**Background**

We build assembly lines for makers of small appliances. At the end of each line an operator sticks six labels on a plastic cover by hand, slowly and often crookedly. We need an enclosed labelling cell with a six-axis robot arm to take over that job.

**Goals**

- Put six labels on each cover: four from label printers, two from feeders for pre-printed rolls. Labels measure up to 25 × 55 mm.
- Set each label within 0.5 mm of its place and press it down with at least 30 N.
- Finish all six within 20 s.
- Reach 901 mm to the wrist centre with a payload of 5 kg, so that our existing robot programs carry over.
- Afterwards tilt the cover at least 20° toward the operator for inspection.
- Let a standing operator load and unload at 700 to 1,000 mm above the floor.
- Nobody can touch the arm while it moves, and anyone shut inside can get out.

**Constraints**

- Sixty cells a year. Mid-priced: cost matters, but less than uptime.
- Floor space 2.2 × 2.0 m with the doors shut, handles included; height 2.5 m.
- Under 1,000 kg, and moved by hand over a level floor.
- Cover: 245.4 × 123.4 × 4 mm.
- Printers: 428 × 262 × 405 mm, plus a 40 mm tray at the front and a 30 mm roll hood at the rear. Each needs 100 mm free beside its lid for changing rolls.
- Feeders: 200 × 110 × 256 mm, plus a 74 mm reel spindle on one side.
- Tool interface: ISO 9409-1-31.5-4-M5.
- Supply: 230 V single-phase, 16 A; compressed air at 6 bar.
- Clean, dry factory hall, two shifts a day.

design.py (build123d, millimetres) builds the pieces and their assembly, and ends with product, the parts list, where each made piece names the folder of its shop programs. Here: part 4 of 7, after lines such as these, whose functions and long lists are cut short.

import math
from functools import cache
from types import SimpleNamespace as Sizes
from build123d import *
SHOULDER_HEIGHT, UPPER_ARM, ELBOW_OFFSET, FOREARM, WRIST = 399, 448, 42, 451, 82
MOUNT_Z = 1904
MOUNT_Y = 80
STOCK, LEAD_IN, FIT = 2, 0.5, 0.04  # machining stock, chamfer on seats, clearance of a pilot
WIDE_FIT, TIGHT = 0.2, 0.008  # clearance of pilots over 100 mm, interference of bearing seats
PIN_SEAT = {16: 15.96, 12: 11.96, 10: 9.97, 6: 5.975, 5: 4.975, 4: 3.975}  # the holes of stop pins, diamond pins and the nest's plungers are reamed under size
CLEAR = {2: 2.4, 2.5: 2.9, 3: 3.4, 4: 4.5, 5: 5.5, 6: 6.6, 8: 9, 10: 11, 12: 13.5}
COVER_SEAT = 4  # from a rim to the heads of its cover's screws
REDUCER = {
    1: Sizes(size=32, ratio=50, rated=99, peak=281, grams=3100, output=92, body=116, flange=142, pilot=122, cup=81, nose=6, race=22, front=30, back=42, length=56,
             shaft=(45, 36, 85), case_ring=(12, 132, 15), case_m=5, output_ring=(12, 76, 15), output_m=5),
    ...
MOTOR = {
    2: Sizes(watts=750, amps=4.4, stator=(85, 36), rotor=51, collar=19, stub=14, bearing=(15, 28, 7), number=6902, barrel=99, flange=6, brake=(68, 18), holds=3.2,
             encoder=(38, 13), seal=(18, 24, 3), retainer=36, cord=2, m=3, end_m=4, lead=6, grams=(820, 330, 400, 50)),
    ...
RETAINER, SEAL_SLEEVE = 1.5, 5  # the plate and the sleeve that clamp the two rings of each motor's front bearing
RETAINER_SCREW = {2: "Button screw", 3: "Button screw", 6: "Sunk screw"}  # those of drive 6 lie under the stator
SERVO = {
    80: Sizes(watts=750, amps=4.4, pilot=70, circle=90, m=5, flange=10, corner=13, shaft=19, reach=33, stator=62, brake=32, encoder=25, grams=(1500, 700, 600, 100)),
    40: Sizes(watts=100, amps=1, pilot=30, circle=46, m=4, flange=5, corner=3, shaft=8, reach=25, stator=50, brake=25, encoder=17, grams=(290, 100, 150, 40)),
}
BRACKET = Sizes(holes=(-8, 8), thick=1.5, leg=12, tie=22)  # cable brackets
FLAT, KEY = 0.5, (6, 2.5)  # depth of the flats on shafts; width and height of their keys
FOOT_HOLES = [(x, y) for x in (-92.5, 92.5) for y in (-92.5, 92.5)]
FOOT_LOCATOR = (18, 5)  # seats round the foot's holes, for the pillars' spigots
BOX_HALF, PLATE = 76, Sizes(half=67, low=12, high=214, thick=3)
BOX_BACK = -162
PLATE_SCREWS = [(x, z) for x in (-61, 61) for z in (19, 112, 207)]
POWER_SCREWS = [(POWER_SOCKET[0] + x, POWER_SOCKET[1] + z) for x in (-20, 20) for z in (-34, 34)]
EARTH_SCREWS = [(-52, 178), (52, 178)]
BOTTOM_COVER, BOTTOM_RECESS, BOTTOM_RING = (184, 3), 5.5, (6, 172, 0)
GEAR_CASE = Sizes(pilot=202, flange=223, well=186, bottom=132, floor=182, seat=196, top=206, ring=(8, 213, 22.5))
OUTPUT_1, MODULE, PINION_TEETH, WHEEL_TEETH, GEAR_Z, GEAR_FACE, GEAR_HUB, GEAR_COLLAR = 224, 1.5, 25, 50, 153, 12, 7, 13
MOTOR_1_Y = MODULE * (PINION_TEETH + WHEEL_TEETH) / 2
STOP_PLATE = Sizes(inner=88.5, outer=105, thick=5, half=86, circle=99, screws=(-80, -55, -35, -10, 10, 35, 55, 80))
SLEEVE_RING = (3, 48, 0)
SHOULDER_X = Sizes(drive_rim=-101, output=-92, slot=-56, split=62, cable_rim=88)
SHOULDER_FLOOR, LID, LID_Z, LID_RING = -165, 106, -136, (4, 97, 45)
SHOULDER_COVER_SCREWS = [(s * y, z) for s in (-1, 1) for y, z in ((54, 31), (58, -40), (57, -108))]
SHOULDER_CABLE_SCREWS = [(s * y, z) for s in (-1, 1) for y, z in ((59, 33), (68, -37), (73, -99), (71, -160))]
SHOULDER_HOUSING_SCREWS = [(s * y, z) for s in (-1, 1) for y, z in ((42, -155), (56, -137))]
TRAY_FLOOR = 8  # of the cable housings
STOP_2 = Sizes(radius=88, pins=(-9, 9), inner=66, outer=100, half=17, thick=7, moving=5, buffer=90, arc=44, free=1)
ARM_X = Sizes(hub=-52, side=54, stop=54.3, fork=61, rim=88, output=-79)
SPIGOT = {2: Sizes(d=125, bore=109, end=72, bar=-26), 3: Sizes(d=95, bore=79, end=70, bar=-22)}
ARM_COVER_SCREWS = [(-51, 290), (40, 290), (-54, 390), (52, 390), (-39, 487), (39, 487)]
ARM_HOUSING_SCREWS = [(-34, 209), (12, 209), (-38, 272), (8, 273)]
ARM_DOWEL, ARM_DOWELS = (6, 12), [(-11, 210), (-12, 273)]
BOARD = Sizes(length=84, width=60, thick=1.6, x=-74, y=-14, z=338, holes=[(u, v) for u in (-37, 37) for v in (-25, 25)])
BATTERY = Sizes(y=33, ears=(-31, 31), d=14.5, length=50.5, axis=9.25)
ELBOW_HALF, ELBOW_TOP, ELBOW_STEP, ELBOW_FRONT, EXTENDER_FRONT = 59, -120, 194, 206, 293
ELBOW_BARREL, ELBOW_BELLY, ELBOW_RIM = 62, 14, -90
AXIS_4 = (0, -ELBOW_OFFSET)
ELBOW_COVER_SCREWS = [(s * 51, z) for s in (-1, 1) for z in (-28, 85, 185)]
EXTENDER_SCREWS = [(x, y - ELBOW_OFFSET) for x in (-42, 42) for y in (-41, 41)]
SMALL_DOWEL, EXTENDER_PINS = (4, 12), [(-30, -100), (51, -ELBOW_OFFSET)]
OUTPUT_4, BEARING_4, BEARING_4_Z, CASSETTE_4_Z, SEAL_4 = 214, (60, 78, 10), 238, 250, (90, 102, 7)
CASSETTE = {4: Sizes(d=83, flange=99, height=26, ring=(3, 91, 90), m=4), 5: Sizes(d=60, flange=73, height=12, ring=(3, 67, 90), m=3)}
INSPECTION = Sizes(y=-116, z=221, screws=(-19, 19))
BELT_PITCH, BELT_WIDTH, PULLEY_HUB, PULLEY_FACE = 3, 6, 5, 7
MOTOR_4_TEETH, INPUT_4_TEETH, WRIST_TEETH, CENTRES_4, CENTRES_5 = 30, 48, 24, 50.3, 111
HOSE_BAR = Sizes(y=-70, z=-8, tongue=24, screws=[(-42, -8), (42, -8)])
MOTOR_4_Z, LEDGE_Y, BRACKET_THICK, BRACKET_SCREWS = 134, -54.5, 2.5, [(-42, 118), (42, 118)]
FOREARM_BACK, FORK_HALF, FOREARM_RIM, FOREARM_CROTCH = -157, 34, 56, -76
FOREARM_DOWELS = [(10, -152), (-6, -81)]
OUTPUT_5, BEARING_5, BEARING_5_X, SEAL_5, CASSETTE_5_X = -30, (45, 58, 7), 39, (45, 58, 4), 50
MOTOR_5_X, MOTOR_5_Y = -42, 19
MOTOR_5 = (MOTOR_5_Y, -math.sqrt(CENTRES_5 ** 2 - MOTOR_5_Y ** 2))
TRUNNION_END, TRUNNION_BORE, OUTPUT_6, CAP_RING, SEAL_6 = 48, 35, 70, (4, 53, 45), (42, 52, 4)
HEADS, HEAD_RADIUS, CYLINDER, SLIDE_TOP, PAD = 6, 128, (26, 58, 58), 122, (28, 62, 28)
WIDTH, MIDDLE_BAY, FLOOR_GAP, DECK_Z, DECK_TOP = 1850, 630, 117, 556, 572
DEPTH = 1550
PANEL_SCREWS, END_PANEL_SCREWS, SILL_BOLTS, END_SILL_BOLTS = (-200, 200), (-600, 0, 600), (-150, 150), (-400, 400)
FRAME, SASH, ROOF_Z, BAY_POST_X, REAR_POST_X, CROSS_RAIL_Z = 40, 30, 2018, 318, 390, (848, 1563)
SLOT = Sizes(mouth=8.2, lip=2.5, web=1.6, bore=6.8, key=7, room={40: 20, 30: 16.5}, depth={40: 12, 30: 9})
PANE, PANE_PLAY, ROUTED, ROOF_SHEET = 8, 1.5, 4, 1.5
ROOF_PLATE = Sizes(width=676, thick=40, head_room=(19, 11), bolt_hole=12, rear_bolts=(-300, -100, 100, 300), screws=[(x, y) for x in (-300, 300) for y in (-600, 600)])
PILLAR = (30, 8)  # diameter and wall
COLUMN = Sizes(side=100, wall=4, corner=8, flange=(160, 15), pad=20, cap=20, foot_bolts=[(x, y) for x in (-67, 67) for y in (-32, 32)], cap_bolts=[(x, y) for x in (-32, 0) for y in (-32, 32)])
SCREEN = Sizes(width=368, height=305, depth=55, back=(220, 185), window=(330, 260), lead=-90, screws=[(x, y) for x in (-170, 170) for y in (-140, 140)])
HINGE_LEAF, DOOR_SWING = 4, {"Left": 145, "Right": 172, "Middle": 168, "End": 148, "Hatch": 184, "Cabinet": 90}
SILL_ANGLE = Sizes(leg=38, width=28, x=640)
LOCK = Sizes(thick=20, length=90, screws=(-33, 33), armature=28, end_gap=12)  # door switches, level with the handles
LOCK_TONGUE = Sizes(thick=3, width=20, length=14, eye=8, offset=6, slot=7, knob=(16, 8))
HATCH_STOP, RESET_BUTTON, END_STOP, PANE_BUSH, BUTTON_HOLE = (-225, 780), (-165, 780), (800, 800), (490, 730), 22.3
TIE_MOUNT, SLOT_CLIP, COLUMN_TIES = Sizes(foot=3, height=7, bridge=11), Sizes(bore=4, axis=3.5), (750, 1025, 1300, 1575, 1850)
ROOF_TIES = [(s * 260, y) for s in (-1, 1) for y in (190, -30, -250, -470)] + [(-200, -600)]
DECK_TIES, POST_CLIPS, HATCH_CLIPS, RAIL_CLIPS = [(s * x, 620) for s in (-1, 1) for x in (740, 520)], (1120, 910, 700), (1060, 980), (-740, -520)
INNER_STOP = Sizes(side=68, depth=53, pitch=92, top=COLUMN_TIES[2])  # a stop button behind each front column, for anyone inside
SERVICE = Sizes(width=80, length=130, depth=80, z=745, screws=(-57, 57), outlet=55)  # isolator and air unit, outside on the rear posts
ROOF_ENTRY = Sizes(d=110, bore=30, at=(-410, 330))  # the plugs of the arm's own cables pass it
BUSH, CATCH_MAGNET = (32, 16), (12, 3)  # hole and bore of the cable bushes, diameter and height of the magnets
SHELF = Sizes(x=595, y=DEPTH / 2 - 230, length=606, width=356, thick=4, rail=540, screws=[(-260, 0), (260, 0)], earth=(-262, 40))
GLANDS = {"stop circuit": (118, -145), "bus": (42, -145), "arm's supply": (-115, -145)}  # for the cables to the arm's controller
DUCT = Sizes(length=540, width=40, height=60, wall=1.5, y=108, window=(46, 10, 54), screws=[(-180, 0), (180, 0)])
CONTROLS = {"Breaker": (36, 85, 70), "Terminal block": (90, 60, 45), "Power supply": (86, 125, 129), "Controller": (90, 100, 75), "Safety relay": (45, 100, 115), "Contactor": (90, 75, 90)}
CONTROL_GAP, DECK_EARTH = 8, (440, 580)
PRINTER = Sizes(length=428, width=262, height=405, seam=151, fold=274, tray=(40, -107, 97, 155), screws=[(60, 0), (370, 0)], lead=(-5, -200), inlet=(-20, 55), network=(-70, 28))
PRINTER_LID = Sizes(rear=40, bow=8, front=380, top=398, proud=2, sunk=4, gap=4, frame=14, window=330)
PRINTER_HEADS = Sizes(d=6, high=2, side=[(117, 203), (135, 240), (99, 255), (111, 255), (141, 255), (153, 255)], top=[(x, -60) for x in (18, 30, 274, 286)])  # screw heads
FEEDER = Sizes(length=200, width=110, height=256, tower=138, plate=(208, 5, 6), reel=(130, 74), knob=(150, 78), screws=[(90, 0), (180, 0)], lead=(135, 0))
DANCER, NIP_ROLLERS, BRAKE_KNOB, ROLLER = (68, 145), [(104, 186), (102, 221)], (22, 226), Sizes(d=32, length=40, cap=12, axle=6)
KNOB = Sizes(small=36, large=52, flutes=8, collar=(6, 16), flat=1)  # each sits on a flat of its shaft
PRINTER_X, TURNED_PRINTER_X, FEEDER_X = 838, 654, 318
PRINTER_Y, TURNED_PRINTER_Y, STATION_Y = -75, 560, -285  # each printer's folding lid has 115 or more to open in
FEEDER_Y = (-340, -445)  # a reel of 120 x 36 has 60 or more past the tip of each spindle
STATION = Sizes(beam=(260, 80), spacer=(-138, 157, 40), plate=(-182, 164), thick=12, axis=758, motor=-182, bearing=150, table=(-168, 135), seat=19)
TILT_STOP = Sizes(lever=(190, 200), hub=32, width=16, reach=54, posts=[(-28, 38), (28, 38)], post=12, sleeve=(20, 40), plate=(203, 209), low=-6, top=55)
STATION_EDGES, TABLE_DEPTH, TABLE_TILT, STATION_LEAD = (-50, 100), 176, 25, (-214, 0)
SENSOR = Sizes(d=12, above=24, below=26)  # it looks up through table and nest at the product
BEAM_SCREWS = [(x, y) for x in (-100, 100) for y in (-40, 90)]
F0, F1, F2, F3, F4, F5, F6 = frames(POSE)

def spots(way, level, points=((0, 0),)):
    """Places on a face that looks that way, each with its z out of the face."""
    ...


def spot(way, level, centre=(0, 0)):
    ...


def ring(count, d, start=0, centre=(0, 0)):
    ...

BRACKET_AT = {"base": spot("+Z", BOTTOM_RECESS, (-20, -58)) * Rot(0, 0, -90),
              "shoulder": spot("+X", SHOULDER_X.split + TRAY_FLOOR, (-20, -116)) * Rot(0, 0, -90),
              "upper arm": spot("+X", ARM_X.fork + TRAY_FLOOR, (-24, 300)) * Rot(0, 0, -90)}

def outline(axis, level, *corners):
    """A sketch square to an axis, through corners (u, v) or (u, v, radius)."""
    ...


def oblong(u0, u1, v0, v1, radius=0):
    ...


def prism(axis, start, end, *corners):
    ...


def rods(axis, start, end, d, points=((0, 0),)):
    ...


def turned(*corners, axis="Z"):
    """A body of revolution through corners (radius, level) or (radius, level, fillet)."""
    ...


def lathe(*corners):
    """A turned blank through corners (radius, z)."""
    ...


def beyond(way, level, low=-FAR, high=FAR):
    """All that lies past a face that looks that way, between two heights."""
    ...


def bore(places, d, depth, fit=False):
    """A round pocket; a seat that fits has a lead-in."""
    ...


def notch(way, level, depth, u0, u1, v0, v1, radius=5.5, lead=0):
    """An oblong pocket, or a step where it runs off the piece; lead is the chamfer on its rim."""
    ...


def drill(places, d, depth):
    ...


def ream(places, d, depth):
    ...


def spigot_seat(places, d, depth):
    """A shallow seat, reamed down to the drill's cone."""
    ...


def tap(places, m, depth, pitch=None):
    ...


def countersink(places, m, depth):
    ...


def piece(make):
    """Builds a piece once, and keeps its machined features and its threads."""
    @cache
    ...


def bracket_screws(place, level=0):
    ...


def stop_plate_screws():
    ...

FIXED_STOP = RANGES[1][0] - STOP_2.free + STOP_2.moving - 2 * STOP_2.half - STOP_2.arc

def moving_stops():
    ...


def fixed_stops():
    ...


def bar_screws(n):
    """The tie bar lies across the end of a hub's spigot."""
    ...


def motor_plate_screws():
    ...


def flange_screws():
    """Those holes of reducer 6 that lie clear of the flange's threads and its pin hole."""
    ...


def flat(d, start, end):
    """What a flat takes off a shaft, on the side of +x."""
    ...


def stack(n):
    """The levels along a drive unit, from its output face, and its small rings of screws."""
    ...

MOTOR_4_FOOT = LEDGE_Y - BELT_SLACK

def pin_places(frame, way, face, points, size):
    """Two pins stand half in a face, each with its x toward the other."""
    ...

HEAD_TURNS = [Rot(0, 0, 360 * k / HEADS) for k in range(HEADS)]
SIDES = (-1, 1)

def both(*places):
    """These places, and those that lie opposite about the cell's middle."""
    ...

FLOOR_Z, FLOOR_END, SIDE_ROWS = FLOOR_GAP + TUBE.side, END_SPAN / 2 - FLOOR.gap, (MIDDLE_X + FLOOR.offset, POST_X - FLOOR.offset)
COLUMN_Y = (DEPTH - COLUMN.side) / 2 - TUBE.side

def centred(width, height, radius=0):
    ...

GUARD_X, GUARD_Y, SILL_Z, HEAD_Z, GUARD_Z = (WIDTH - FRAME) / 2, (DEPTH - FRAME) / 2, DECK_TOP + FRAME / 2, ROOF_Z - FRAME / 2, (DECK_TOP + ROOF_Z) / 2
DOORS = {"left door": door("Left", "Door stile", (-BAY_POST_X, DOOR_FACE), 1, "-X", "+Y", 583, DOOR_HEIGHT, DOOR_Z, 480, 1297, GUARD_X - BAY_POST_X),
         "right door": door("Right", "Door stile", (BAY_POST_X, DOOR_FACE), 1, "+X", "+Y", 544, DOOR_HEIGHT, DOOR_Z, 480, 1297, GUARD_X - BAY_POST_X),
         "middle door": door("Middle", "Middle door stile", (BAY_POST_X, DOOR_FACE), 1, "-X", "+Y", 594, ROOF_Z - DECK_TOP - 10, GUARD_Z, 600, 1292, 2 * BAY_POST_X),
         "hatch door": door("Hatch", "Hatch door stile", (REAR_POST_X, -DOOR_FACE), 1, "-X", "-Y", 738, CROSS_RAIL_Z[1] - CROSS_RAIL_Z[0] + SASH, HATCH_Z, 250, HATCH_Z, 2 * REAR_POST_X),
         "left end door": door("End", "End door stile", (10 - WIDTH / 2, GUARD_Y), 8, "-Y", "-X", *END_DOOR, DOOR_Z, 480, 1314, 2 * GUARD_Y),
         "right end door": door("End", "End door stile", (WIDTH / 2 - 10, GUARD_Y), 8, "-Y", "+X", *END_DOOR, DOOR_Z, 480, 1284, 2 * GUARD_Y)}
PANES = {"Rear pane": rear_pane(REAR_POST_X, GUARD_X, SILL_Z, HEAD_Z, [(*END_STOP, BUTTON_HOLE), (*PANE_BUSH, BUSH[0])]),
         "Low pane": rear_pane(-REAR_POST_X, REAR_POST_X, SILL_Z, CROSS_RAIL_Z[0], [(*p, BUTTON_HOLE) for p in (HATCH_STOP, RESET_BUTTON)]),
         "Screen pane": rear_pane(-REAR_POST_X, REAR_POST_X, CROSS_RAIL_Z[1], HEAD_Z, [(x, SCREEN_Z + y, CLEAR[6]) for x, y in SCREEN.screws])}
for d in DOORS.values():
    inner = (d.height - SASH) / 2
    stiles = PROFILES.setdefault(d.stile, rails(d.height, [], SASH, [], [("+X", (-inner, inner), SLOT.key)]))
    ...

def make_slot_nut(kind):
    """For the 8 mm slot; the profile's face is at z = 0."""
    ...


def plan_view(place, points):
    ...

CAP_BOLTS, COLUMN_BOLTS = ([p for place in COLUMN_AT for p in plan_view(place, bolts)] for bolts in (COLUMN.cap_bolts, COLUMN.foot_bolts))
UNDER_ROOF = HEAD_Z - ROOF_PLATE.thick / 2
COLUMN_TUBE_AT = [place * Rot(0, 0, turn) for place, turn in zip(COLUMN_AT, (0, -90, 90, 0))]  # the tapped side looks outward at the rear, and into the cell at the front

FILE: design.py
@piece
def make_roof_plate():
    r, end = ROOF_PLATE, GUARD_Y - FRAME / 2
    with BuildPart() as plate:
        Box(r.width, 2 * end, r.thick)
        pillars = spots("-Z", -r.thick / 2, [(x, MOUNT_Y + y) for x, y in FOOT_HOLES])
        spigot_seat(pillars, FOOT_LOCATOR[0], FOOT_LOCATOR[1] + 1)
        tap(pillars, 12, r.thick + 4)
        bore(spots("+Z", r.thick / 2, CAP_BOLTS), *r.head_room)
        drill(spots("+Z", r.thick / 2 - r.head_room[1], CAP_BOLTS), r.bolt_hole, r.thick - r.head_room[1] + 1)
        tap(spots("-Z", -r.thick / 2, ROOF_TIES), 4, 8)
        tap(spots("+Y", end, [(x, 0) for x in (-BAY_POST_X, *SILL_BOLTS, BAY_POST_X)]), 8, 22)
        tap(spots("-Y", -end, [(x, 0) for x in r.rear_bolts]), 8, 22)
        tap(spots("+Z", r.thick / 2, r.screws), 6, 14)
    return plate.part


PILLAR_LENGTH = HEAD_Z - ROOF_PLATE.thick / 2 - MOUNT_Z
ROOF_NUTS = [(s * GUARD_X, y) for s in SIDES[::-1] for y in END_SILL_BOLTS]
TOWER, ROOF_BUSH = (-GUARD_X, -GUARD_Y), (70 - GUARD_X, 45 - GUARD_Y)


@piece
def make_pillar():
    """One spigot is pressed into the roof plate, and the other locates the arm's foot."""
    (d, wall), (seat, high), top = PILLAR, FOOT_LOCATOR, PILLAR_LENGTH
    slip, tight = (seat - FIT) / 2, (seat + FIT) / 2
    with BuildPart() as pillar:
        lathe((d / 2 - wall, -high), (slip - LEAD_IN, -high), (slip, LEAD_IN - high), (slip, 0), (d / 2 - LEAD_IN, 0), (d / 2, LEAD_IN), (d / 2, top - LEAD_IN), (d / 2 - LEAD_IN, top),
              (tight, top), (tight, top + high - LEAD_IN), (tight - LEAD_IN, top + high), (d / 2 - wall, top + high))
    return pillar.part


@piece
def make_roof():
    with BuildPart() as roof:
        add(prism("Z", 0, ROOF_SHEET, *centred(WIDTH, DEPTH, 3)))
        add(rods("Z", 0, ROOF_SHEET, CLEAR[6], ROOF_PLATE.screws + ROOF_NUTS) + rods("Z", 0, ROOF_SHEET, CLEAR[8], [TOWER]) + rods("Z", 0, ROOF_SHEET, BUSH[0], [ROOF_BUSH]), mode=Mode.SUBTRACT)
        add(rods("Z", 0, ROOF_SHEET, ROOF_ENTRY.d, [ROOF_ENTRY.at]), mode=Mode.SUBTRACT)
    return roof.part


@piece
def make_tower():
    tiers = [corner for z in (100, 139, 178) for corner in ((26, z), (26, z + 2), (25, z + 2), (25, z + 39))]
    with BuildPart() as tower:
        add(turned((0, -18), (4, -18), (4, 0), (9, 0), (9, 100), *tiers, (26, 217), (26, 220), (0, 220)))
    return tower.part


@piece
def make_screen():
    s = SCREEN
    with BuildPart() as screen:
        add(prism("Z", 0, 20, *centred(s.width, s.height, 12)))
        loft([outline("Z", 20, *centred(s.width - 10, s.height - 10, 8)), outline("Z", s.depth, *centred(*s.back, 8))])
        tap(spots("-Z", 0, s.screws), 5, 10)
    return screen.part


# ---------------------------------------------------------------- deck, printers and feeders
def facing(x, y, turn):
    """A unit on the left, and its fellow on the right."""
    return [Pos(-x, y, DECK_TOP) * Rot(0, 0, -turn), Pos(x, y, DECK_TOP) * Rot(0, 0, 180 + turn)]


PRINTER_AT = facing(PRINTER_X, PRINTER_Y, 0) + facing(TURNED_PRINTER_X, TURNED_PRINTER_Y, 45)
LEFT_HAND_AT, RIGHT_HAND_AT = PRINTER_AT[1], PRINTER_AT[:1] + PRINTER_AT[2:]  # both outer printers open toward the front
PRINTER_NAMES = ("Printer{}-1", "Left-hand printer{}-1", "Printer{}-2", "Printer{}-3")
FEEDER_AT = [facing(FEEDER_X, y, 45)[k] for k, y in enumerate(FEEDER_Y)]
ON_DECK = [(PRINTER, place) for place in PRINTER_AT] + [(FEEDER, place) for place in FEEDER_AT]
STATION_AT = Pos(0, STATION_Y, 0)
DECK_BOLTS = [(s * GUARD_X, y) for s in SIDES for y in END_SILL_BOLTS] + [(x, GUARD_Y) for x in SILL_BOLTS]
DECK_SCREWS = [p for unit, place in ON_DECK for p in plan_view(place, unit.screws)] + plan_view(STATION_AT, BEAM_SCREWS)
ANGLE_AT = both(*(Pos(s * SILL_ANGLE.x, FRAME / 2 - GUARD_Y, DECK_TOP) for s in SIDES))
ANGLE_SCREWS = [p for place in ANGLE_AT for p in plan_view(place, [(0, FRAME / 2)])]
EDGE_BUSHES = {"left door": (-840, GUARD_Y - 65), "right door": (840, GUARD_Y - 65), "middle door": (-200, GUARD_Y - 65), "inner stop": (200, GUARD_Y - 65),
               "hatch door": (-195, 75 - GUARD_Y),
               "left end door": (-840, 75 - GUARD_Y), "right end door": (840, 75 - GUARD_Y), "riser": (-430, 30 - COLUMN_Y), "mains": (-PANE_BUSH[0], 75 - GUARD_Y)}
DECK_LEADS = [p for unit, place in ON_DECK for p in plan_view(place, [unit.lead])] + plan_view(STATION_AT, [STATION_LEAD, (0, 0)]) + list(EDGE_BUSHES.values())


@piece
def make_deck():
    thick = DECK_TOP - DECK_Z
    with BuildPart() as deck:
        add(prism("Z", 0, thick, *centred(WIDTH, DEPTH, 3)))
        add(rods("Z", 0, thick, BUSH[0], DECK_LEADS), mode=Mode.SUBTRACT)
        drill(spots("+Z", thick, DECK_BOLTS), CLEAR[8], thick + 1)
        drill(spots("+Z", thick, DECK_SCREWS), CLEAR[6], thick + 1)
        drill(spots("+Z", thick, COLUMN_BOLTS), CLEAR[10], thick + 1)
        tap(spots("+Z", thick, ANGLE_SCREWS), 6, thick + 2)
        tap(spots("+Z", thick, [DECK_EARTH] + DECK_TIES), 4, thick + 2)
    return deck.part


def printer_side(start, end, more=0):
    """The outline of the folding lid, whose rear edge is bowed."""
    p, lid = PRINTER, PRINTER_LID
    low, top, rear, front = p.seam + lid.gap / 2 - more, lid.top + more, lid.rear - more, lid.front + more
    return prism("Y", start, end, (rear, low), (front, low), (front, top), (rear, top), (rear - lid.bow, p.fold, 1200))


def printer_window(start, end, more=0):
    lid, low = PRINTER_LID, PRINTER.fold + 6 - more
    rear, top = lid.rear + lid.frame - more, lid.top - lid.frame + more
    return prism("Y", start, end, (rear - 2, low), (lid.window + more, low), (lid.window + more, top), (rear + 13, top))


def roll_hood(start, end, d=300):
    """Where the roll of labels stands out at the rear."""
    return rods("Y", start, end, d, [(122, PRINTER.fold + 3)])[0] & beyond("-X", 0)


def handed(shape, hand):
    """Printers are sold right-handed (1) and left-handed (-1)."""
    return shape if hand > 0 else mirror(shape, Plane.XZ)


@piece
def make_printer(hand):
    p, lid, half, heads, (reach, edge, low, top) = PRINTER, PRINTER_LID, PRINTER.width / 2, PRINTER_HEADS, PRINTER.tray
    seam, gap, tip = (p.seam - lid.gap / 2, p.seam + lid.gap / 2), lid.gap, p.length + reach
    with BuildPart() as printer:
        add(prism("Y", -half, half, (0, 0), (p.length, 0), (p.length, 300, 200), (p.length - 25, p.height), (0, p.height)))
        add([prism("Z", low, top, *oblong(p.length - 1, tip, edge, half, 3)), roll_hood(-26, -22), roll_hood(112, 116)])
        add(prism("Z", (low + top) / 2, top - 5, *oblong(p.length + 6, tip, edge + 6, half)), mode=Mode.SUBTRACT)  # under the pick-up plate
        add(rods("Y", edge, half - 4, 20, [(tip - 14, top - 17)]))  # the liner's roller
        add([printer_side(half - lid.sunk, half, gap), prism("Y", half - lid.sunk, half, *oblong(0, lid.rear, *seam)), prism("X", 0, 10, *oblong(-108, -60, *seam))], mode=Mode.SUBTRACT)
        add(prism("Y", 114, 116, *oblong(-40, 0, p.fold, p.fold + gap)), mode=Mode.SUBTRACT)  # the hood's cheek parts at the fold
        add(prism("Y", -half, lid.sunk - half, *oblong(lid.rear - gap, lid.front + gap, seam[0], lid.top + gap)), mode=Mode.SUBTRACT)
        add(prism("Y", -half - lid.proud, lid.sunk - half, *oblong(lid.rear, lid.front, seam[1] + 2, lid.top)))  # cover of the electronics
        add(rods("Y", -half - lid.proud - heads.high, -half, heads.d, heads.side + [(141, lid.top - 7)]) + rods("Z", p.height, p.height + heads.high, heads.d, heads.top))
        add(rods("Y", half - lid.sunk, half, 14, [(x, p.seam + 13) for x in (185, 245)]))  # ends of the guide rollers, in the lid's finger notch
        tap(spots("-Z", 0, p.screws), 6, 12)
    return handed(printer.part, hand)


@piece
def make_printer_lid(hand):
    """Two leaves, which fold along a groove; the upper one frames the window."""
    p, half = PRINTER, PRINTER.width / 2
    back, face = half - PRINTER_LID.sunk, half + PRINTER_LID.proud
    with BuildPart() as lid:
        add(printer_side(back, face))
        add([printer_window(back, face), printer_window(half - 2, face, 2), *rods("Y", back, face, 190, [(215, 85)])], mode=Mode.SUBTRACT)
        add(prism("Y", half - 2, face, *oblong(0, p.length, p.fold - 3, p.fold + 1)), mode=Mode.SUBTRACT)
        add(rods("Y", face, face + PRINTER_HEADS.high, PRINTER_HEADS.d, PRINTER_HEADS.side))
    return handed(lid.part, hand)


@piece
def make_printer_window(hand):
    with BuildPart() as window:
        add(printer_window(PRINTER.width / 2 - PRINTER_LID.sunk, PRINTER.width / 2))
    return handed(window.part, hand)


@piece
def make_printer_hood(hand):
    with BuildPart() as hood:
        add(roll_hood(-22, 112, 304))
        add(beyond("-Z", PRINTER.fold + 3), mode=Mode.SUBTRACT)
    return handed(hood.part, hand)


def on_feeder(centre, out=0):
    """A place on a feeder's working side."""
    return spot("-Y", -FEEDER.width / 2 - out, centre)


def headed_axle(length):
    r = ROLLER.axle / 2
    return turned((0, 0), (r, 0), (r, length), (r + 2, length), (r + 2, length + 2), (0, length + 2))


def knob_key(high, hole=ROLLER.axle):
    """What the flat takes off a knob's shaft, and what fills it in the knob."""
    return turned((0, 0), (hole / 2, 0), (hole / 2, high - 2), (0, high - 2)) & beyond("+X", hole / 2 - KNOB.flat)


@piece
def make_feeder():
    """The web runs from the reel over the dancer and through the guides to the peel edge, and the nip rollers draw the liner back.
    Each label comes to lie on the plate at the top, where nothing stands higher than it."""
    f, r, half, (reach, edge, thick) = FEEDER, ROLLER, FEEDER.width / 2, FEEDER.plate

    def bar(x0, x1, z0, z1, out, start=0):
        return prism("Y", -half - out, -half - start, *oblong(x0, x1, z0, z1))

    with BuildPart() as feeder:
        add(prism("Y", -half, half, (0, 0), (f.length, 0), (f.length, 160), (f.tower, 160), (f.tower, f.height), (0, f.height)))
        add(prism("Z", f.height - thick, f.height, *oblong(f.tower, reach, -half, edge)))
        add(prism("Y", edge, half, *oblong(f.tower, f.tower + 20, f.height - 14, f.height - thick)))  # label sensor
        add(spot("+Y", half, f.knob) * turned((0, 0), (24, 0), (24, 4), (8, 4), (8, 8), (0, 8)))  # the reel's brake
        add(on_feeder(f.reel) * turned((0, 0), (8, 0), (8, 66), (10, 66), (10, 74, 3), (0, 74)))
        with BuildSketch(Plane.XZ.offset(half)):  # the dancer's lever
            SlotCenterPoint((Vector(f.reel) + Vector(DANCER)) / 2, DANCER, 14)
        extrude(amount=4)
        add(on_feeder(DANCER) * turned((0, 0), (r.d / 2 + 4, 0), (r.d / 2 + 4, 5), (r.d / 2, 5), (r.d / 2, r.length), (0, r.length)))
        add([on_feeder(centre) * headed_axle(r.length - 2) for centre in NIP_ROLLERS])
        add(on_feeder(f.reel, 4) * knob_key(*KNOB.collar), mode=Mode.SUBTRACT)
        add([seat * (headed_axle(r.cap - 2) - knob_key(r.cap)) for seat in (on_feeder(DANCER, r.length), on_feeder(BRAKE_KNOB), spot("+Y", half + 8, f.knob))])
        add([bar(14, 84, 170, 175, r.length + 2), bar(0, 62, 178, 184, r.length)])  # the web's two guides
        add([bar(62, 68, 178, f.height - 14, r.length), bar(52, 170, f.height - 14, f.height - thick, r.length + 2)])  # upright guide and peel plate
        add([bar(68, 76, z - 3, z + 3, r.length, r.length - 6) for _, z in NIP_ROLLERS])  # edge guides
        add(rods("Y", -half - r.length - 4, -half, 5, [(x, 172.5) for x in (24, 48, 72)] + [(x, f.height - 10) for x in (62, 142)]))  # screw heads
        tap(spots("-Z", 0, f.screws), 6, 12)
    return feeder.part


@piece
def make_nip_roller():
    r = ROLLER
    with BuildPart() as roller:
        add(turned((r.axle / 2, 0), (5, 0), (5, 3), (r.d / 2, 3), (r.d / 2, r.length, 2), (r.d / 2 - 5, r.length), (r.d / 2 - 5, r.length - 2), (r.axle / 2, r.length - 2)))
    return roller.part


@piece
def make_fluted_knob(d, high, hole=ROLLER.axle):
    with BuildPart() as knob:
        add(turned((hole / 2, 0), (d / 2, 0), (d / 2, high - 2), (d / 2 - 2, high), (0.3 * d, high), (0.3 * d, high - 2), (hole / 2, high - 2)))
        add(rods("Z", 0, high, d / 4, ring(KNOB.flutes, 1.1 * d)), mode=Mode.SUBTRACT)
        add(knob_key(high, hole))
    return knob.part


# ---------------------------------------------------------------- tilting table; what turns is drawn about its axis
BEAM_TOP = DECK_TOP + STATION.beam[1]
STATION_PLATE_Z = BEAM_TOP + STATION.spacer[2]
STATION_TOP = STATION_PLATE_Z + STATION.thick - STATION.axis
TABLE_AT = STATION_AT * Pos(0, 0, STATION.axis)
CHEEK_X = {"Motor": STATION.motor + STATION.thick / 2, "Bearing": STATION.bearing - STATION.thick / 2}
STANDS = {**{name: [(x, s * 20) for s in SIDES] for name, x in CHEEK_X.items()}, "Rib": [(s * 70, 45) for s in SIDES], "Rest": [(s * 25, 70) for s in SIDES]}  # their screws
TRUNNION = {"Drive": Sizes(x=(STATION.table[0], -138), low=-29, shaft=14), "Idle": Sizes(x=(110, STATION.table[1]), low=-14, shaft=12)}
TABLE_SHAFT = [(TRUNNION["Idle"].x[0], STATION.bearing, TRUNNION["Idle"].shaft - FIT), (STATION.bearing, TILT_STOP.lever[0] - 1, TRUNNION["Idle"].shaft + 2 * TIGHT),
               (TILT_STOP.lever[0] - 1, TILT_STOP.lever[1], TRUNNION["Idle"].shaft - FIT)]
TABLE_SCREWS = [(sum(t.x) / 2, s * 17) for t in TRUNNION.values() for s in SIDES]
TILT_DRIVE_SCREWS, FLANGE_BEARING_SCREWS = ring(4, 88, 45), [(0, -38), (0, 38)]
NEST = Sizes(x=-15, length=262, low=STATION.seat + STATION.thick, top=STATION.seat + STATION.thick + 20)
POCKET = Sizes(length=246, width=124, depth=4, play=0.3, lead=2, well=(30, 12))  # takes the product, with a well for a finger on each side
NEST_SCREWS = [(NEST.x + s * (22 + 18 * k), 78 * (-1) ** k) for s in SIDES for k in range(6)]
# Three plungers push the product toward -x and -y, where the tilted table is lowest; their bodies lie just under the pocket's floor
PLUNGER = Sizes(d=6, length=10, pin=3, high=4, sunk=0.5, push=0.5)  # the seated product holds each pin pushed so far off its body's axis
PLUNGER_OUT = PLUNGER.pin / 2 - 2 * POCKET.play - PLUNGER.push  # from the pocket's wall to a plunger's axis
PLUNGERS = [(NEST.x + s * 80, POCKET.width / 2 + PLUNGER_OUT) for s in SIDES] + [(NEST.x + POCKET.length / 2 + PLUNGER_OUT, 0)]


@piece
def make_station_beam():
    (length, height), screws = STATION.beam, [(x, 0) for x, _ in BEAM_SCREWS[::2]]
    with BuildPart() as beam:
        add(prism("Z", 0, height, *centred(length, 20)))
        tap(spots("+Z", height, screws), 6, 15)
        tap(spots("-Z", 0, screws), 6, 15)
    return beam.part


@piece
def make_station_spacer():
    left, right, height = STATION.spacer
    with BuildPart() as spacer:
        add(prism("Z", 0, height, *oblong(left, right, -10, 10)))
        drill(spots("+Z", height, [(x, 0) for x, _ in BEAM_SCREWS[::2]]), CLEAR[6], height + 1)
    return spacer.part


@piece
def make_station_plate():
    with BuildPart() as plate:
        add(prism("Z", 0, STATION.thick, *oblong(*STATION.plate, *STATION_EDGES)))
        drill(spots("+Z", STATION.thick, BEAM_SCREWS + sum(STANDS.values(), [])), CLEAR[6], STATION.thick + 1)
        drill(spots("+Z", STATION.thick), SENSOR.d + 0.5, STATION.thick + 1)
    return plate.part


@piece
def make_cheek(name):
    x, half = CHEEK_X[name], STATION.thick / 2
    with BuildPart() as cheek:
        add(prism("X", x - half, x + half, *oblong(-40, 40, STATION_TOP, 52)))
        drill(spots("+X", x + half), 16, STATION.thick + 1)
        tap(spots("+X", x + half, TILT_DRIVE_SCREWS if name == "Motor" else FLANGE_BEARING_SCREWS + TILT_STOP.posts), 6, STATION.thick + 2)
        tap(spots("-Z", STATION_TOP, STANDS[name]), 6, 16)
    return cheek.part


@piece
def make_station_rib():
    y = STANDS["Rib"][0][1]
    with BuildPart() as rib:
        add(prism("Y", y - 6, y + 6, *oblong(STATION.motor + STATION.thick + 1, STATION.bearing - STATION.thick - 1, STATION_TOP, STATION_TOP + 30)))
        tap(spots("-Z", STATION_TOP, STANDS["Rib"]), 6, 16)
    return rib.part


@piece
def make_table_rest():
    y = STANDS["Rest"][0][1]
    with BuildPart() as rest:
        add([prism("Y", y - 6, y + 6, *oblong(-half, half, STATION_TOP, top, corner)) for half, top, corner in ((39, STATION.seat, 8), (54, STATION_TOP + 10, 0))])
        notch("+Y", y + 6, 4, -55, 55, STATION.seat - 16, STATION.seat + 12, 10.5)
        tap(spots("-Z", STATION_TOP, STANDS["Rest"]), 6, 16)
    return rest.part


@piece
def make_trunnion(name):
    t = TRUNNION[name]
    middle = sum(t.x) / 2
    with BuildPart() as block:
        add(prism("X", *t.x, *oblong(-25, 25, t.low, STATION.seat)))
        ream(spots("+X", t.x[1]), t.shaft, t.x[1] - t.x[0] + 2)
        tap(spots("+Z", STATION.seat, [p for p in TABLE_SCREWS if p[0] == middle]), 6, 16)
        tap(spots("+Y", 25, [(middle, 0)]), 6, 22)
    return block.part


@piece
def make_table():
    top = STATION.seat + STATION.thick
    with BuildPart() as table:
        add(prism("Z", STATION.seat, top, *oblong(*STATION.table, -TABLE_DEPTH / 2, TABLE_DEPTH / 2)))
        drill(spots("+Z", top, TABLE_SCREWS), CLEAR[6], STATION.thick + 1)
        drill(spots("+Z", top), SENSOR.d + 2, STATION.thick + 1)
        tap(spots("+Z", top, NEST_SCREWS), 4, STATION.thick + 2)
    return table.part


@piece
def make_nest():
    n, p, thick = NEST, POCKET, NEST.top - NEST.low
    with BuildPart() as nest:
        add(Pos(n.x, 0, 0) * prism("Z", n.low, n.top, *centred(n.length, TABLE_DEPTH)))
        ream(spots("+Z", n.top, PLUNGERS), PIN_SEAT[PLUNGER.d], p.depth + PLUNGER.sunk + PLUNGER.length + 0.5)  # before the pocket cuts into these holes
        notch("+Z", n.top, p.depth, n.x - p.length / 2, n.x + p.length / 2, -p.width / 2, p.width / 2, 10.5, p.lead)
        bore(spots("+Z", n.top, [(n.x, s * (p.width / 2 + 6)) for s in SIDES]), *p.well)
        drill(spots("+Z", n.top), SENSOR.d + 2, thick + 1)
        drill(spots("+Z", n.top, NEST_SCREWS), CLEAR[4], thick + 1)
    return nest.part


@piece
def make_plunger():
    """Its sprung pin gives way sideways, and its round top leads the product in; it is drawn as the product pushes it, along x."""
    p = PLUNGER
    with BuildPart() as plunger:
        add(turned((0, -p.length), (p.d / 2 - LEAD_IN, -p.length), (p.d / 2, LEAD_IN - p.length), (p.d / 2, 0), (0, 0)))
        add(Pos(p.push, 0, 0) * turned((0, -1), (p.pin / 2, -1), (p.pin / 2, p.high, p.pin / 2 - 0.1), (0, p.high)))
    return plunger.part


@piece
def make_workpiece():
    """It lies flush in the nest, against two sides of the pocket."""
    n, p = NEST, POCKET
    with BuildPart() as work:
        add(Pos(n.x - p.play, -p.play, 0) * prism("Z", n.top - p.depth, n.top, *centred(p.length - 2 * p.play, p.width - 2 * p.play, 11)))
    return work.part


@piece
def make_sensor():
    with BuildPart() as sensor:
        add(rods("Z", -SENSOR.below, SENSOR.above, SENSOR.d) + [prism("Z", 0, 4, *ring(6, 19.6))])
    return sensor.part


@piece
def make_table_shaft():
    """It has a flat at each end, for the set screws of trunnion and lever."""
    with BuildPart() as shaft:
        add([rod for step in TABLE_SHAFT for rod in rods("X", *step)])
        for start, end in ((TRUNNION["Idle"].x[0] - 8, TRUNNION["Idle"].x[1]), (TILT_STOP.lever[0], TILT_STOP.lever[1] + 8)):
            notch("+Y", TRUNNION["Idle"].shaft / 2 + FLAT, 2 * FLAT, start, end, -12, 12)
    return shaft.part


@piece
def make_tilt_lever():
    s = TILT_STOP
    with BuildPart() as lever:
        add([*rods("X", *s.lever, s.hub), Rot(-TABLE_TILT / 2, 0, 0) * prism("X", *s.lever, *oblong(-s.width / 2, s.width / 2, 0, s.reach, 5))])
        ream(spots("+X", s.lever[1]), TRUNNION["Idle"].shaft, s.lever[1] - s.lever[0] + 2)
        tap(spots("+Y", s.hub / 2, [(sum(s.lever) / 2, 0)]), 6, s.hub / 2 - 3)
    return lever.part


@piece
def make_tilt_post():
    with BuildPart() as post:
        add(rods("Z", 0, TILT_STOP.plate[0] - STATION.bearing, TILT_STOP.post))
        drill(spots("-Z", 0), CLEAR[6], TILT_STOP.plate[0] - STATION.bearing + 1)
    return post.part


@piece
def make_post_plate():
    s, y = TILT_STOP, TILT_STOP.posts[1][0] + TILT_STOP.post
    with BuildPart() as plate:
        add(prism("X", *s.plate, *oblong(-y, y, s.low, s.top, 5)))
        add(rods("X", *s.plate, CLEAR[6], s.posts), mode=Mode.SUBTRACT)
    return plate.part


@piece
def make_flange_bearing(inner):
    x = STATION.bearing
    with BuildPart() as bearing:
        if inner:
            add(turned(*oblong(TRUNNION["Idle"].shaft / 2, 12, x + 2, x + 38), axis="X"))
        else:
            add([prism("X", x, x + 12, (0, -62, 11), (34, 0, 28), (0, 62, 11), (-34, 0, 28)), turned((0, x), (25, x), (25, x + 16), (21, x + 18), (21, x + 34, 6), (0, x + 34), axis="X")])
            add(spot("+Y", 18, (x + 23, 0)) * turned((0, 0), (4, 0), (4, 7), (2, 8), (3.2, 11), (2, 13), (0, 13)))  # grease nipple
            add(rods("X", x, x + 34, 24.06) + rods("X", x, x + 12, CLEAR[6], FLANGE_BEARING_SCREWS), mode=Mode.SUBTRACT)
    return bearing.part


@piece
def make_tilt_drive(output):
    x, shaft = STATION.motor, TRUNNION["Drive"].shaft
    with BuildPart() as drive:
        if output:
            add(rods("X", x - 30, x + 40, shaft))
            add(spot("+X", 0) * flat(shaft, x + 16, x + 40), mode=Mode.SUBTRACT)
        else:
            add([prism("X", x - 12, x, *centred(78, 78, 6)), turned((0, x - 46), (38, x - 46, 3), (38, x - 18), (31, x - 18), (31, x), (0, x), axis="X")])
            add(rods("X", x - 30, x, shaft + 0.06) + rods("X", x - 12, x, CLEAR[6], TILT_DRIVE_SCREWS), mode=Mode.SUBTRACT)
    return drive.part


SCREEN_AT = PANES["Screen pane"].places[0] * Pos(0, 0, PANE / 2)


def door_nuts(d):
    """Places on the profiles' faces: for the moving leaves, for the fixed leaves, for the armature, and for the switch."""
    post = [(-d.gap - FRAME / 2, y) for y in d.hinges]
    fixed = spots("-Z", -SASH, post) if d.kind == "End" else spots("+Z", -SASH - HINGE_LEAF, post)
    return [d.place * Pos(SASH / 2, y, 0) for y in d.hinges], [d.place * place for place in fixed], [d.lock], [d.switch]


# ---------------------------------------------------------------- safeguards, services and controls
PANE_FACE = -GUARD_Y - PANE / 2
STOP_AT = spots("-Y", PANE_FACE, [HATCH_STOP] + [(s * END_STOP[0], END_STOP[1]) for s in SIDES])
RESET_AT = spot("-Y", PANE_FACE, RESET_BUTTON)
PANE_BUSH_AT = spots("+Y", PANE_FACE, [(s * PANE_BUSH[0], PANE_BUSH[1]) for s in SIDES])
ISOLATOR_AT, AIR_UNIT_AT = spots("-Y", -DEPTH / 2, [(s * REAR_POST_X, SERVICE.z) for s in SIDES])
SERVICE_PORT = (PANE_BUSH[1] - SERVICE.z, SERVICE.outlet)
SENSOR_AT = TABLE_AT * Pos(0, 0, STATION_TOP)
SHELF_AT = Pos(SHELF.x, SHELF.y, FLOOR_Z + SHELF.thick)
DUCT_AT = SHELF_AT * Pos(0, DUCT.y, 0)


def control_at(name):
    steps = [width + CONTROL_GAP for width, _, _ in CONTROLS.values()]
    k = list(CONTROLS).index(name)
    return SHELF_AT * Pos(sum(steps[:k]) + (steps[k] - sum(steps)) / 2, 0, 7.5)

@piece
def make_sill_angle():
    a, t = SILL_ANGLE, HINGE_LEAF
    with BuildPart() as angle:
        add(prism("X", -a.width / 2, a.width / 2, (0, 0), (a.leg, 0), (a.leg, t), (t, a.leg), (0, a.leg)))
        add(prism("X", 3 - a.width / 2, a.width / 2 - 3, *oblong(t, a.leg, t, a.leg)), mode=Mode.SUBTRACT)
        add(rods("Z", 0, t, CLEAR[6], [(0, FRAME / 2)]) + rods("Y", 0, t, CLEAR[6], [(0, FRAME / 2)]), mode=Mode.SUBTRACT)
    return angle.part


LOCK_SCREWS = [(0, y) for y in LOCK.screws]


@piece
def make_door_switch():
    """On the side of a post; its slot looks along +x, at the door, and its release knob along +z, across the doorway."""
    t, middle = LOCK_TONGUE, LOCK.thick / 2
    with BuildPart() as switch:
        add([prism("Z", 0, LOCK.thick, *centred(FRAME, LOCK.length, 3)), *rods("Z", LOCK.thick, LOCK.thick + t.knob[1], t.knob[0])])
        add(Pos(0, 0, middle) * prism("X", FRAME / 2 - t.length - 1, FRAME / 2, *centred(t.width + 4, t.slot)), mode=Mode.SUBTRACT)
        bore(spots("+Z", LOCK.thick, LOCK_SCREWS), 11.5, LOCK.thick - HINGE_LEAF)
        drill(spots("+Z", HINGE_LEAF, LOCK_SCREWS), CLEAR[6], HINGE_LEAF)
    return switch.part


@piece
def make_end_switch():
    """For a door that lies between its posts: its foot is in the gap, and its channel for the tongue behind the stile."""
    t, face = LOCK_TONGUE, -FRAME / 2 - HINGE_LEAF
    with BuildPart() as switch:
        add(prism("Z", 0, HINGE_LEAF, *oblong(face - LOCK.thick, 12, -LOCK.length / 2, LOCK.length / 2, 3)))
        add(prism("Z", 0, FRAME, *oblong(face - LOCK.thick, face, -LOCK.length / 2, LOCK.length / 2, 3)))
        add(rods("Z", FRAME, FRAME + t.knob[1], t.knob[0], [(face - LOCK.thick / 2, 0)]))
        add(Pos(0, 0, LOCK.end_gap + SASH / 2 - t.offset) * prism("X", face - t.length - 1, face, *centred(LOCK.length, t.slot)), mode=Mode.SUBTRACT)
        drill(spots("+Z", HINGE_LEAF, LOCK_SCREWS), CLEAR[6], HINGE_LEAF)
    return switch.part


@piece
def make_armature(reach, x):
    t = LOCK_TONGUE
    with BuildPart() as armature:
        add(prism("X", x - t.thick / 2, x + t.thick / 2, *oblong(-t.width / 2, t.width / 2, 0, HINGE_LEAF + t.length, 3)))
        add(rods("X", x - t.thick, x + t.thick, t.eye, [(0, HINGE_LEAF + t.length / 2)]), mode=Mode.SUBTRACT)
        add(prism("Z", 0, HINGE_LEAF, *oblong(-reach, LOCK.armature / 2, -LOCK.length / 2, LOCK.length / 2, 3)))
        countersink(spots("+Z", HINGE_LEAF, LOCK_SCREWS), 6, HINGE_LEAF)
    return armature.part


def service_plate():
    with BuildPart() as plate:
        add(prism("Z", 0, HINGE_LEAF, *centred(FRAME, SERVICE.length, 5)))
        add(rods("Z", 0, HINGE_LEAF, CLEAR[6], [(0, y) for y in SERVICE.screws]), mode=Mode.SUBTRACT)
    return plate.part


@piece
def make_isolator():
    s = SERVICE
    with BuildPart() as isolator:
        add([service_plate(), prism("Z", 0, s.depth, *centred(s.width, 96, 6))])
        add(rods("Z", s.depth, s.depth + 10, 60) + [prism("Z", s.depth + 10, s.depth + 28, *centred(12, 56, 4))])
    return isolator.part


@piece
def make_air_unit():
    """The air passes along x: first the shut-off valve, then the regulator with its filter bowl."""
    s, (y, z) = SERVICE, SERVICE_PORT
    with BuildPart() as unit:
        add([service_plate(), prism("Z", 0, s.depth, *oblong(-s.width / 2, s.width / 2, y - 22, y + 22, 4))])
        add([Pos(23, y, z) * turned((0, -100), (16, -100, 10), (16, 0), (14, 0), (14, 60, 3), (0, 60), axis="Y"), *rods("Y", y, y + 40, 28, [(-23, z)])])
        add(rods("X", -s.width / 2, s.width / 2, 4, [SERVICE_PORT]), mode=Mode.SUBTRACT)
    return unit.part


@piece
def make_stop_button():
    """For a 22.3 mm hole to IEC 60947-5-1."""
    with BuildPart() as button:
        add(turned((0, -40), (9, -40), (9, -14), (11, -14), (11, 0), (15, 0), (15, 8), (9, 8), (9, 16), (20, 16), (20, 28, 8), (0, 28)))
    return button.part


@piece
def make_shelf():
    with BuildPart() as shelf:
        add(prism("Z", -SHELF.thick, 0, *centred(SHELF.length, SHELF.width, 6)))
        tap(spots("+Z", 0, SHELF.screws + [SHELF.earth] + [(x, DUCT.y) for x, _ in DUCT.screws]), 4, SHELF.thick + 2)
        tap(spots("+Z", 0, GLANDS.values()), 16, SHELF.thick + 4, 1.5)
    return shelf.part


@piece
def make_mounting_rail():
    half = [(13.5, 0), (13.5, 6.5), (17.5, 6.5), (17.5, 7.5), (12.5, 7.5), (12.5, 1)]
    with BuildPart() as rail:
        add(prism("X", -SHELF.rail / 2, SHELF.rail / 2, *half, *((-y, z) for y, z in half[::-1])))
        add(rods("Z", 0, 1, CLEAR[4], SHELF.screws), mode=Mode.SUBTRACT)
    return rail.part


@piece
def make_control(name):
    width, length, height = CONTROLS[name]
    with BuildPart() as unit:
        add(prism("Z", 0, height, *centred(width, length, 2)))
        for s in SIDES:  # the claws that snap under the rail's lips
            add(prism("X", -width / 2, width / 2, *oblong(s * 17.4, s * 21, 0, 14)), mode=Mode.SUBTRACT)
            add(prism("X", -8, 8, *((s * y, z) for y, z in ((17.6, 14), (17.6, -1), (17, -1), (17.8, -4), (19, -4), (19, 14)))))
        if name == "Breaker":
            add(prism("Z", height, height + 8, *centred(width - 4, 8, 2)))
    return unit.part


@piece
def make_duct():
    """With its lid on."""
    d, (wide, low, high) = DUCT, DUCT.window
    with BuildPart() as duct:
        add(prism("X", -d.length / 2, d.length / 2, *oblong(-d.width / 2, d.width / 2, 0, d.height)))
        add(prism("X", -d.length / 2, d.length / 2, *oblong(d.wall - d.width / 2, d.width / 2 - d.wall, d.wall, d.height - d.wall)), mode=Mode.SUBTRACT)
        add([Pos(control_at(name).position.X - SHELF.x, 0, 0) * prism("Y", -d.width, 0, *oblong(-wide / 2, wide / 2, low, high)) for name in CONTROLS], mode=Mode.SUBTRACT)
        add(rods("Z", 0, d.wall, CLEAR[4], d.screws) + rods("Z", d.wall, d.height, 10, d.screws), mode=Mode.SUBTRACT)
    return duct.part


@piece
def make_stop_station():
    """A stop button in its own box, on a plate with two ears."""
    s = INNER_STOP
    with BuildPart() as station:
        add([prism("Z", 0, TIE_MOUNT.foot, *centred(30, s.pitch + 14, 5)), prism("Z", 0, s.depth, *centred(s.side, s.side, 6)), Pos(0, 0, s.depth) * make_stop_button()])
        add(rods("Z", 0, TIE_MOUNT.foot, CLEAR[4], [(0, t * s.pitch / 2) for t in SIDES]), mode=Mode.SUBTRACT)
    return station.part


@piece
def make_tie_mount():
    """The cable lies along y, over the bridge beside the screw."""
    m = TIE_MOUNT
    with BuildPart() as mount:
        add([prism("Z", 0, m.foot, *oblong(-6, 6, -6, m.bridge, 2)), prism("Z", 0, m.height, *oblong(-6, 6, m.bridge - 5, m.bridge + 5))])
        add([prism("X", -6, 6, *oblong(m.bridge - 3, m.bridge + 3, m.foot, m.height - 2)), *rods("Z", 0, m.foot, CLEAR[4])], mode=Mode.SUBTRACT)
    return mount.part


def slot_legs():
    """Two barbed legs, which snap under the lips of an 8 mm slot along y."""
    mouth = SLOT.mouth / 2 - 0.1
    leg = ((mouth - 1, 0), (mouth, 0), (mouth, -SLOT.lip), (mouth + 0.5, -SLOT.lip), (mouth - 0.4, -6), (mouth - 1, -6))
    return [prism("Y", -5, 5, *((s * x, z) for x, z in leg)) for s in SIDES]


@piece
def make_joint_cap():
    """On a rear post, where the upper cross rail meets it."""
    with BuildPart() as cap:
        add([prism("Z", 0, 4, *centred(FRAME, FRAME, 4)), *slot_legs()])
        add(rods("Z", 2, 4, SLOT.bore, [(0, 0), *ring(4, 36, 45)]) + [Rot(0, 0, turn) * prism("Z", 2, 4, (8, -3), (17, -8), (17, 8), (8, 3)) for turn in range(0, 360, 90)], mode=Mode.SUBTRACT)
    return cap.part


@piece
def make_slot_clip():
    c = SLOT_CLIP
    with BuildPart() as clip:
        add([prism("Y", -5, 5, *oblong(-6, 6, 0, 2 * c.axis, 1)), *slot_legs()])
        add(rods("Y", -5, 5, c.bore, [(0, c.axis)]), mode=Mode.SUBTRACT)
    return clip.part


@piece
def make_gland():
    """M16 x 1.5, shut on a 7.5 mm cable."""
    with BuildPart() as gland:
        add([turned((0, -8), (8, -8), (8, 0), (7.6, 0), (7.6, 5.5), (10.6, 5.5), (10.6, 19), (7.6, 25), (0, 25)), prism("Z", 0, 3.5, *ring(6, 21.9))])
        add(rods("Z", -8, 25, 7.5), mode=Mode.SUBTRACT)
    return gland.part


INNER_STOP_AT = [place * spot("+X", COLUMN.side / 2, (0, INNER_STOP.top - INNER_STOP.pitch / 2)) for place in COLUMN_TUBE_AT[1:3]]
TIE_MOUNTS = {**{f"column {k}": [place * spot("+X", COLUMN.side / 2, (0, z)) for z in levels]
                 for k, (place, levels) in enumerate(zip(COLUMN_TUBE_AT, (COLUMN_TIES[1:], COLUMN_TIES[:2], COLUMN_TIES[:2], COLUMN_TIES)), 1)},
              "roof": [place * Rot(0, 0, 90 * (p == ROOF_TIES[-1])) for place, p in zip(spots("-Z", UNDER_ROOF, ROOF_TIES), ROOF_TIES)],
              "deck": [place * Rot(0, 0, 90) for place in spots("-Z", DECK_Z, DECK_TIES)]}
SLOT_CLIPS = {**{name: [d.switch * Pos(0, (z - d.switch.position.Z) * d.up, 0) for z in (HATCH_CLIPS if d.kind == "Hatch" else POST_CLIPS)] for name, d in DOORS.items()},
              "tower": [spot("+Y", FRAME / 2 - GUARD_Y, (x, HEAD_Z)) * Rot(0, 0, 90) for x in RAIL_CLIPS]}
SLOT_NUTS = {"Slot nut": {"roof edge": spots("+Z", ROOF_Z, ROOF_NUTS), "sill angles": [place * spot("+Y", 0, (0, FRAME / 2)) * Rot(0, 0, 90) for place in ANGLE_AT]},
             "Service nut strip": {"services": [AIR_UNIT_AT, ISOLATOR_AT]},
             "Handle nut strip": {f"{name} handle": [d.place * Pos(d.width - SASH / 2, d.handle, 0)] for name, d in DOORS.items()},
             "Nut strip": {f"{name}{part}": places for name, d in DOORS.items() for part, places in zip(("", " post", " lock", " switch"), door_nuts(d))}}


def nuts_in_slots(kind):
    return [place * make_slot_nut(kind) for places in SLOT_NUTS[kind].values() for place in places]


# ---------------------------------------------------------------- places
def on(frame, way, level, points=((0, 0),)):
    return [frame * place for place in spots(way, level, points)]


# The reducers' cases ride on one link, and their outputs on the next, or at axes 2 and 3 on the one before.
CASE = {1: F0 * spot("-Z", OUTPUT_1), 2: F2 * spot("+X", SHOULDER_X.output), 3: F3 * spot("+X", ARM_X.output),
        4: F3 * spot("-Z", OUTPUT_4, AXIS_4), 5: F4 * spot("-X", OUTPUT_5), 6: F5 * spot("-Z", OUTPUT_6)}
OUTPUT = {1: F1 * spot("-Z", OUTPUT_1 - SHOULDER_HEIGHT), 2: F1 * spot("+X", SHOULDER_X.output), 3: F2 * spot("+X", ARM_X.output, (0, UPPER_ARM)),
          4: F4 * spot("-Z", OUTPUT_4 - FOREARM), 5: F5 * spot("-X", OUTPUT_5), 6: F6 * spot("-Z", OUTPUT_6 - WRIST)}
SERVO_AT = {1: F0 * spot("+Z", GEAR_CASE.bottom, (0, MOTOR_1_Y)) * Rot(0, 0, -90), 4: F3 * spot("+Z", MOTOR_4_Z, (0, -ELBOW_OFFSET - CENTRES_4)), 5: F4 * spot("-X", MOTOR_5_X, MOTOR_5)}
PINION_AT, WHEEL_AT = SERVO_AT[1] * Pos(0, 0, GEAR_Z - GEAR_HUB - GEAR_CASE.bottom), F0 * Pos(0, 0, GEAR_Z - GEAR_HUB)
PULLEY_AT = {"motor 4": SERVO_AT[4] * Pos(0, 0, OUTPUT_4 - REDUCER[4].shaft[2] - PULLEY_HUB - MOTOR_4_Z), "input 4": CASE[4] * Pos(0, 0, REDUCER[4].shaft[2] - PULLEY_HUB - PULLEY_FACE),
             "motor 5": SERVO_AT[5] * Pos(0, 0, REDUCER[5].length + 0.5 + MOTOR_5_X - OUTPUT_5), "input 5": CASE[5] * Pos(0, 0, REDUCER[5].length + 0.5)}
PLATE_AT = F0 * spot("-Y", BOX_BACK)
CASSETTE_AT = {4: F3 * spot("+Z", CASSETTE_4_Z, AXIS_4), 5: F4 * spot("+X", CASSETTE_5_X)}
BRACKETS = {"base": F0 * BRACKET_AT["base"], "shoulder": F1 * BRACKET_AT["shoulder"], "upper arm": F2 * BRACKET_AT["upper arm"]}
BOARD_AT = F2 * spot("-X", BOARD.x, (BOARD.y, BOARD.z)) * Rot(0, 0, -90)
BATTERY_AT = F2 * spot("-X", BOARD.x, (BATTERY.y, BOARD.z))
FEED_AT = F5 * Pos(0, 0, WRIST)
HEAD_AT = [F6 * turn * Pos(HEAD_RADIUS, 0, 0) for turn in HEAD_TURNS]
EARTH_STUDS = on(PLATE_AT, "-Z", 0, EARTH_SCREWS)
STOP_BLOCK_AT = [F2 * spot("+X", ARM_X.stop) * Rot(0, 0, -STOP_2.moving), F1 * spot("+X", SHOULDER_X.split - STOP_2.thick) * Rot(0, 0, -FIXED_STOP)]
ARM_PINS_AT = pin_places(F2, "+X", ARM_X.fork, ARM_DOWELS, ARM_DOWEL)
EXTENDER_PINS_AT = pin_places(F3, "+Z", ELBOW_FRONT, EXTENDER_PINS, SMALL_DOWEL)
FOREARM_PINS_AT = pin_places(F4, "+X", FORK_HALF, FOREARM_DOWELS, SMALL_DOWEL)
STOP_PINS_AT = on(F2, "-X", ARM_X.stop + STOP_2.thick, moving_stops()) + on(F1, "+X", SHOULDER_X.split - STOP_2.thick, fixed_stops())
UNITS = (2, 3, 6)
RETAINER_AT = {n: CASE[n] * Pos(0, 0, stack(n).front_bearing + MOTOR[n].bearing[2]) for n in UNITS}


def on_plate(centre, level=PLATE.thick):
    return PLATE_AT * Pos(*centre, level)


def along(n, level):
    return CASE[n] * Pos(0, 0, level)


# Every set of screws: kind, thread, length, places. Those in the arm and the tool are class 12.9, set with thread locker.
SEAMS = {
    "bottom cover": ("Button screw", 4, 8, on(F0, "-Z", BOTTOM_RECESS - BOTTOM_COVER[1], ring(*BOTTOM_RING))),
    "connector plate": ("Button screw", 4, 10, on(PLATE_AT, "+Z", PLATE.thick, PLATE_SCREWS)),
    "earth": ("Button screw", 4, 12, on(PLATE_AT, "+Z", PLATE.thick, EARTH_SCREWS)),
    "power socket": ("Screw", 3, 8, on(PLATE_AT, "+Z", PLATE.thick + 4, POWER_SCREWS)),
    "gear case": ("Screw", 5, 20, on(F0, "+Z", GEAR_CASE.top, ring(*GEAR_CASE.ring))),
    "motor 1": ("Screw", 5, 20, on(SERVO_AT[1], "-Z", -SERVO[80].flange, ring(4, SERVO[80].circle, 45))),
    "pinion": ("Set screw", 4, 6, on(PINION_AT, "-X", -SERVO[80].shaft / 2 - 6, [(0, GEAR_HUB / 2)])),
    "wheel": ("Set screw", 4, 6, on(WHEEL_AT, "-X", -REDUCER[1].shaft[0] / 2 - 6, [(0, GEAR_HUB / 2)])),
    "sleeve": ("Button screw", 3, 8, on(OUTPUT[1], "-Z", -3, ring(*SLEEVE_RING))),
    "stop plate": ("Button screw", 5, 10, on(F0, "+Z", GEAR_CASE.top + STOP_PLATE.thick, stop_plate_screws())),
    **{f"case {n}": ("Screw", REDUCER[n].case_m, length, on(CASE[n], "-Z", REDUCER[n].front, ring(*REDUCER[n].case_ring))) for n, length in ((1, 20), (2, 30), (3, 25), (4, 16), (6, 35))},
    "case 5": ("Screw", 3, 12, on(CASE[5], "+Z", REDUCER[5].back, ring(*REDUCER[5].case_ring))),
    **{f"output {n}": ("Screw", REDUCER[n].output_m, length, on(OUTPUT[n], "-Z", -grip, ring(*REDUCER[n].output_ring))) for n, grip, length in ((1, 10, 16), (2, 9, 20), (3, 9, 16), (4, 9, 16), (5, 5, 10))},
    "output 6": ("Screw", 3, 12, on(F6, "+Z", -6, flange_screws())),
    **{f"shield {n}": ("Screw", MOTOR[n].m, 4 * MOTOR[n].m, on(CASE[n], "+Z", stack(n).brake, stack(n).shield_ring)) for n in UNITS},
    **{f"retainer {n}": (RETAINER_SCREW[n], MOTOR[n].m, MOTOR[n].m + 3, on(RETAINER_AT[n], "+Z", RETAINER, stack(n).retainer_ring)) for n in UNITS},
    **{f"brake {n}": ("Screw", MOTOR[n].m, length, on(CASE[n], "+Z", stack(n).encoder - MOTOR[n].m - 1, stack(n).brake_ring)) for n, length in zip(UNITS, (20, 20, 16))},
    **{f"encoder {n}": ("Screw", MOTOR[n].m, length, on(CASE[n], "+Z", stack(n).encoder + 5, stack(n).encoder_ring)) for n, length in zip(UNITS, (10, 10, 8))},
    **{f"generator {n}": ("Screw", MOTOR[n].end_m, length, on(CASE[n], "-Z", stack(n).tip - 2)) for n, length in zip(UNITS, (8, 8, 6))},
    "shoulder lid": ("Screw", 3, 8, on(F1, "+Z", LID_Z + 2, ring(*LID_RING))),
    "shoulder housing": ("Screw", 5, 16, on(F1, "+X", SHOULDER_X.split + TRAY_FLOOR, SHOULDER_HOUSING_SCREWS)),
    "shoulder drive cover": ("Button screw", 4, 12, on(F1, "-X", SHOULDER_X.drive_rim - COVER_SEAT, SHOULDER_COVER_SCREWS)),
    "shoulder cable cover": ("Button screw", 4, 12, on(F1, "+X", SHOULDER_X.cable_rim + COVER_SEAT, SHOULDER_CABLE_SCREWS)),
    **{f"{name} bracket": ("Button screw", 3, 5 if name == "base" else 6, bracket_screws(place, BRACKET.thick)) for name, place in BRACKETS.items()},
    **{f"tie bar {n}": ("Button screw", 3, 8, on(frame, "+X", SPIGOT[n].end + BRACKET.thick, bar_screws(n))) for n, frame in ((2, F2), (3, F3))},
    "arm housing": ("Screw", 5, 16, on(F2, "+X", ARM_X.fork + TRAY_FLOOR, ARM_HOUSING_SCREWS)),
    "arm drive cover": ("Button screw", 4, 12, on(F2, "-X", -ARM_X.rim - COVER_SEAT, ARM_COVER_SCREWS)),
    "arm cable cover": ("Button screw", 4, 12, on(F2, "+X", ARM_X.rim + COVER_SEAT, ARM_COVER_SCREWS)),
    "board": ("Screw", 3, 8, on(BOARD_AT, "+Z", BOARD.thick, BOARD.holes)),
    "battery": ("Screw", 3, 8, on(BATTERY_AT, "+Z", 2, [(0, v) for v in BATTERY.ears])),
    "elbow cover": ("Button screw", 4, 12, on(F3, "-Y", ELBOW_RIM - COVER_SEAT, ELBOW_COVER_SCREWS)),
    "extender": ("Screw", 5, 60, on(F3, "+Z", ELBOW_FRONT + 50, EXTENDER_SCREWS)),
    "inspection cap": ("Screw", 3, 8, on(F3, "-Y", INSPECTION.y - 3, [(x, INSPECTION.z) for x in INSPECTION.screws])),
    **{f"cassette {n}": ("Screw", CASSETTE[n].m, 2 * CASSETTE[n].m + 2, on(CASSETTE_AT[n], "+Z", 3, ring(*CASSETTE[n].ring))) for n in (4, 5)},
    **{f"motor {n}": ("Screw", 4, 8, on(SERVO_AT[n], "-Z", -SERVO[40].flange, ring(4, SERVO[40].circle, 45))) for n in (4, 5)},
    "motor bracket": ("Screw", 4, 12, on(F3, "-Y", MOTOR_4_FOOT - BRACKET_THICK, BRACKET_SCREWS)),
    "hose bar": ("Screw", 4, 8, on(F3, "-Y", HOSE_BAR.y - BRACKET.thick, HOSE_BAR.screws)),
    "motor plate": ("Screw", 4, 10, on(F4, "-X", MOTOR_5_X - BRACKET_THICK, motor_plate_screws())),
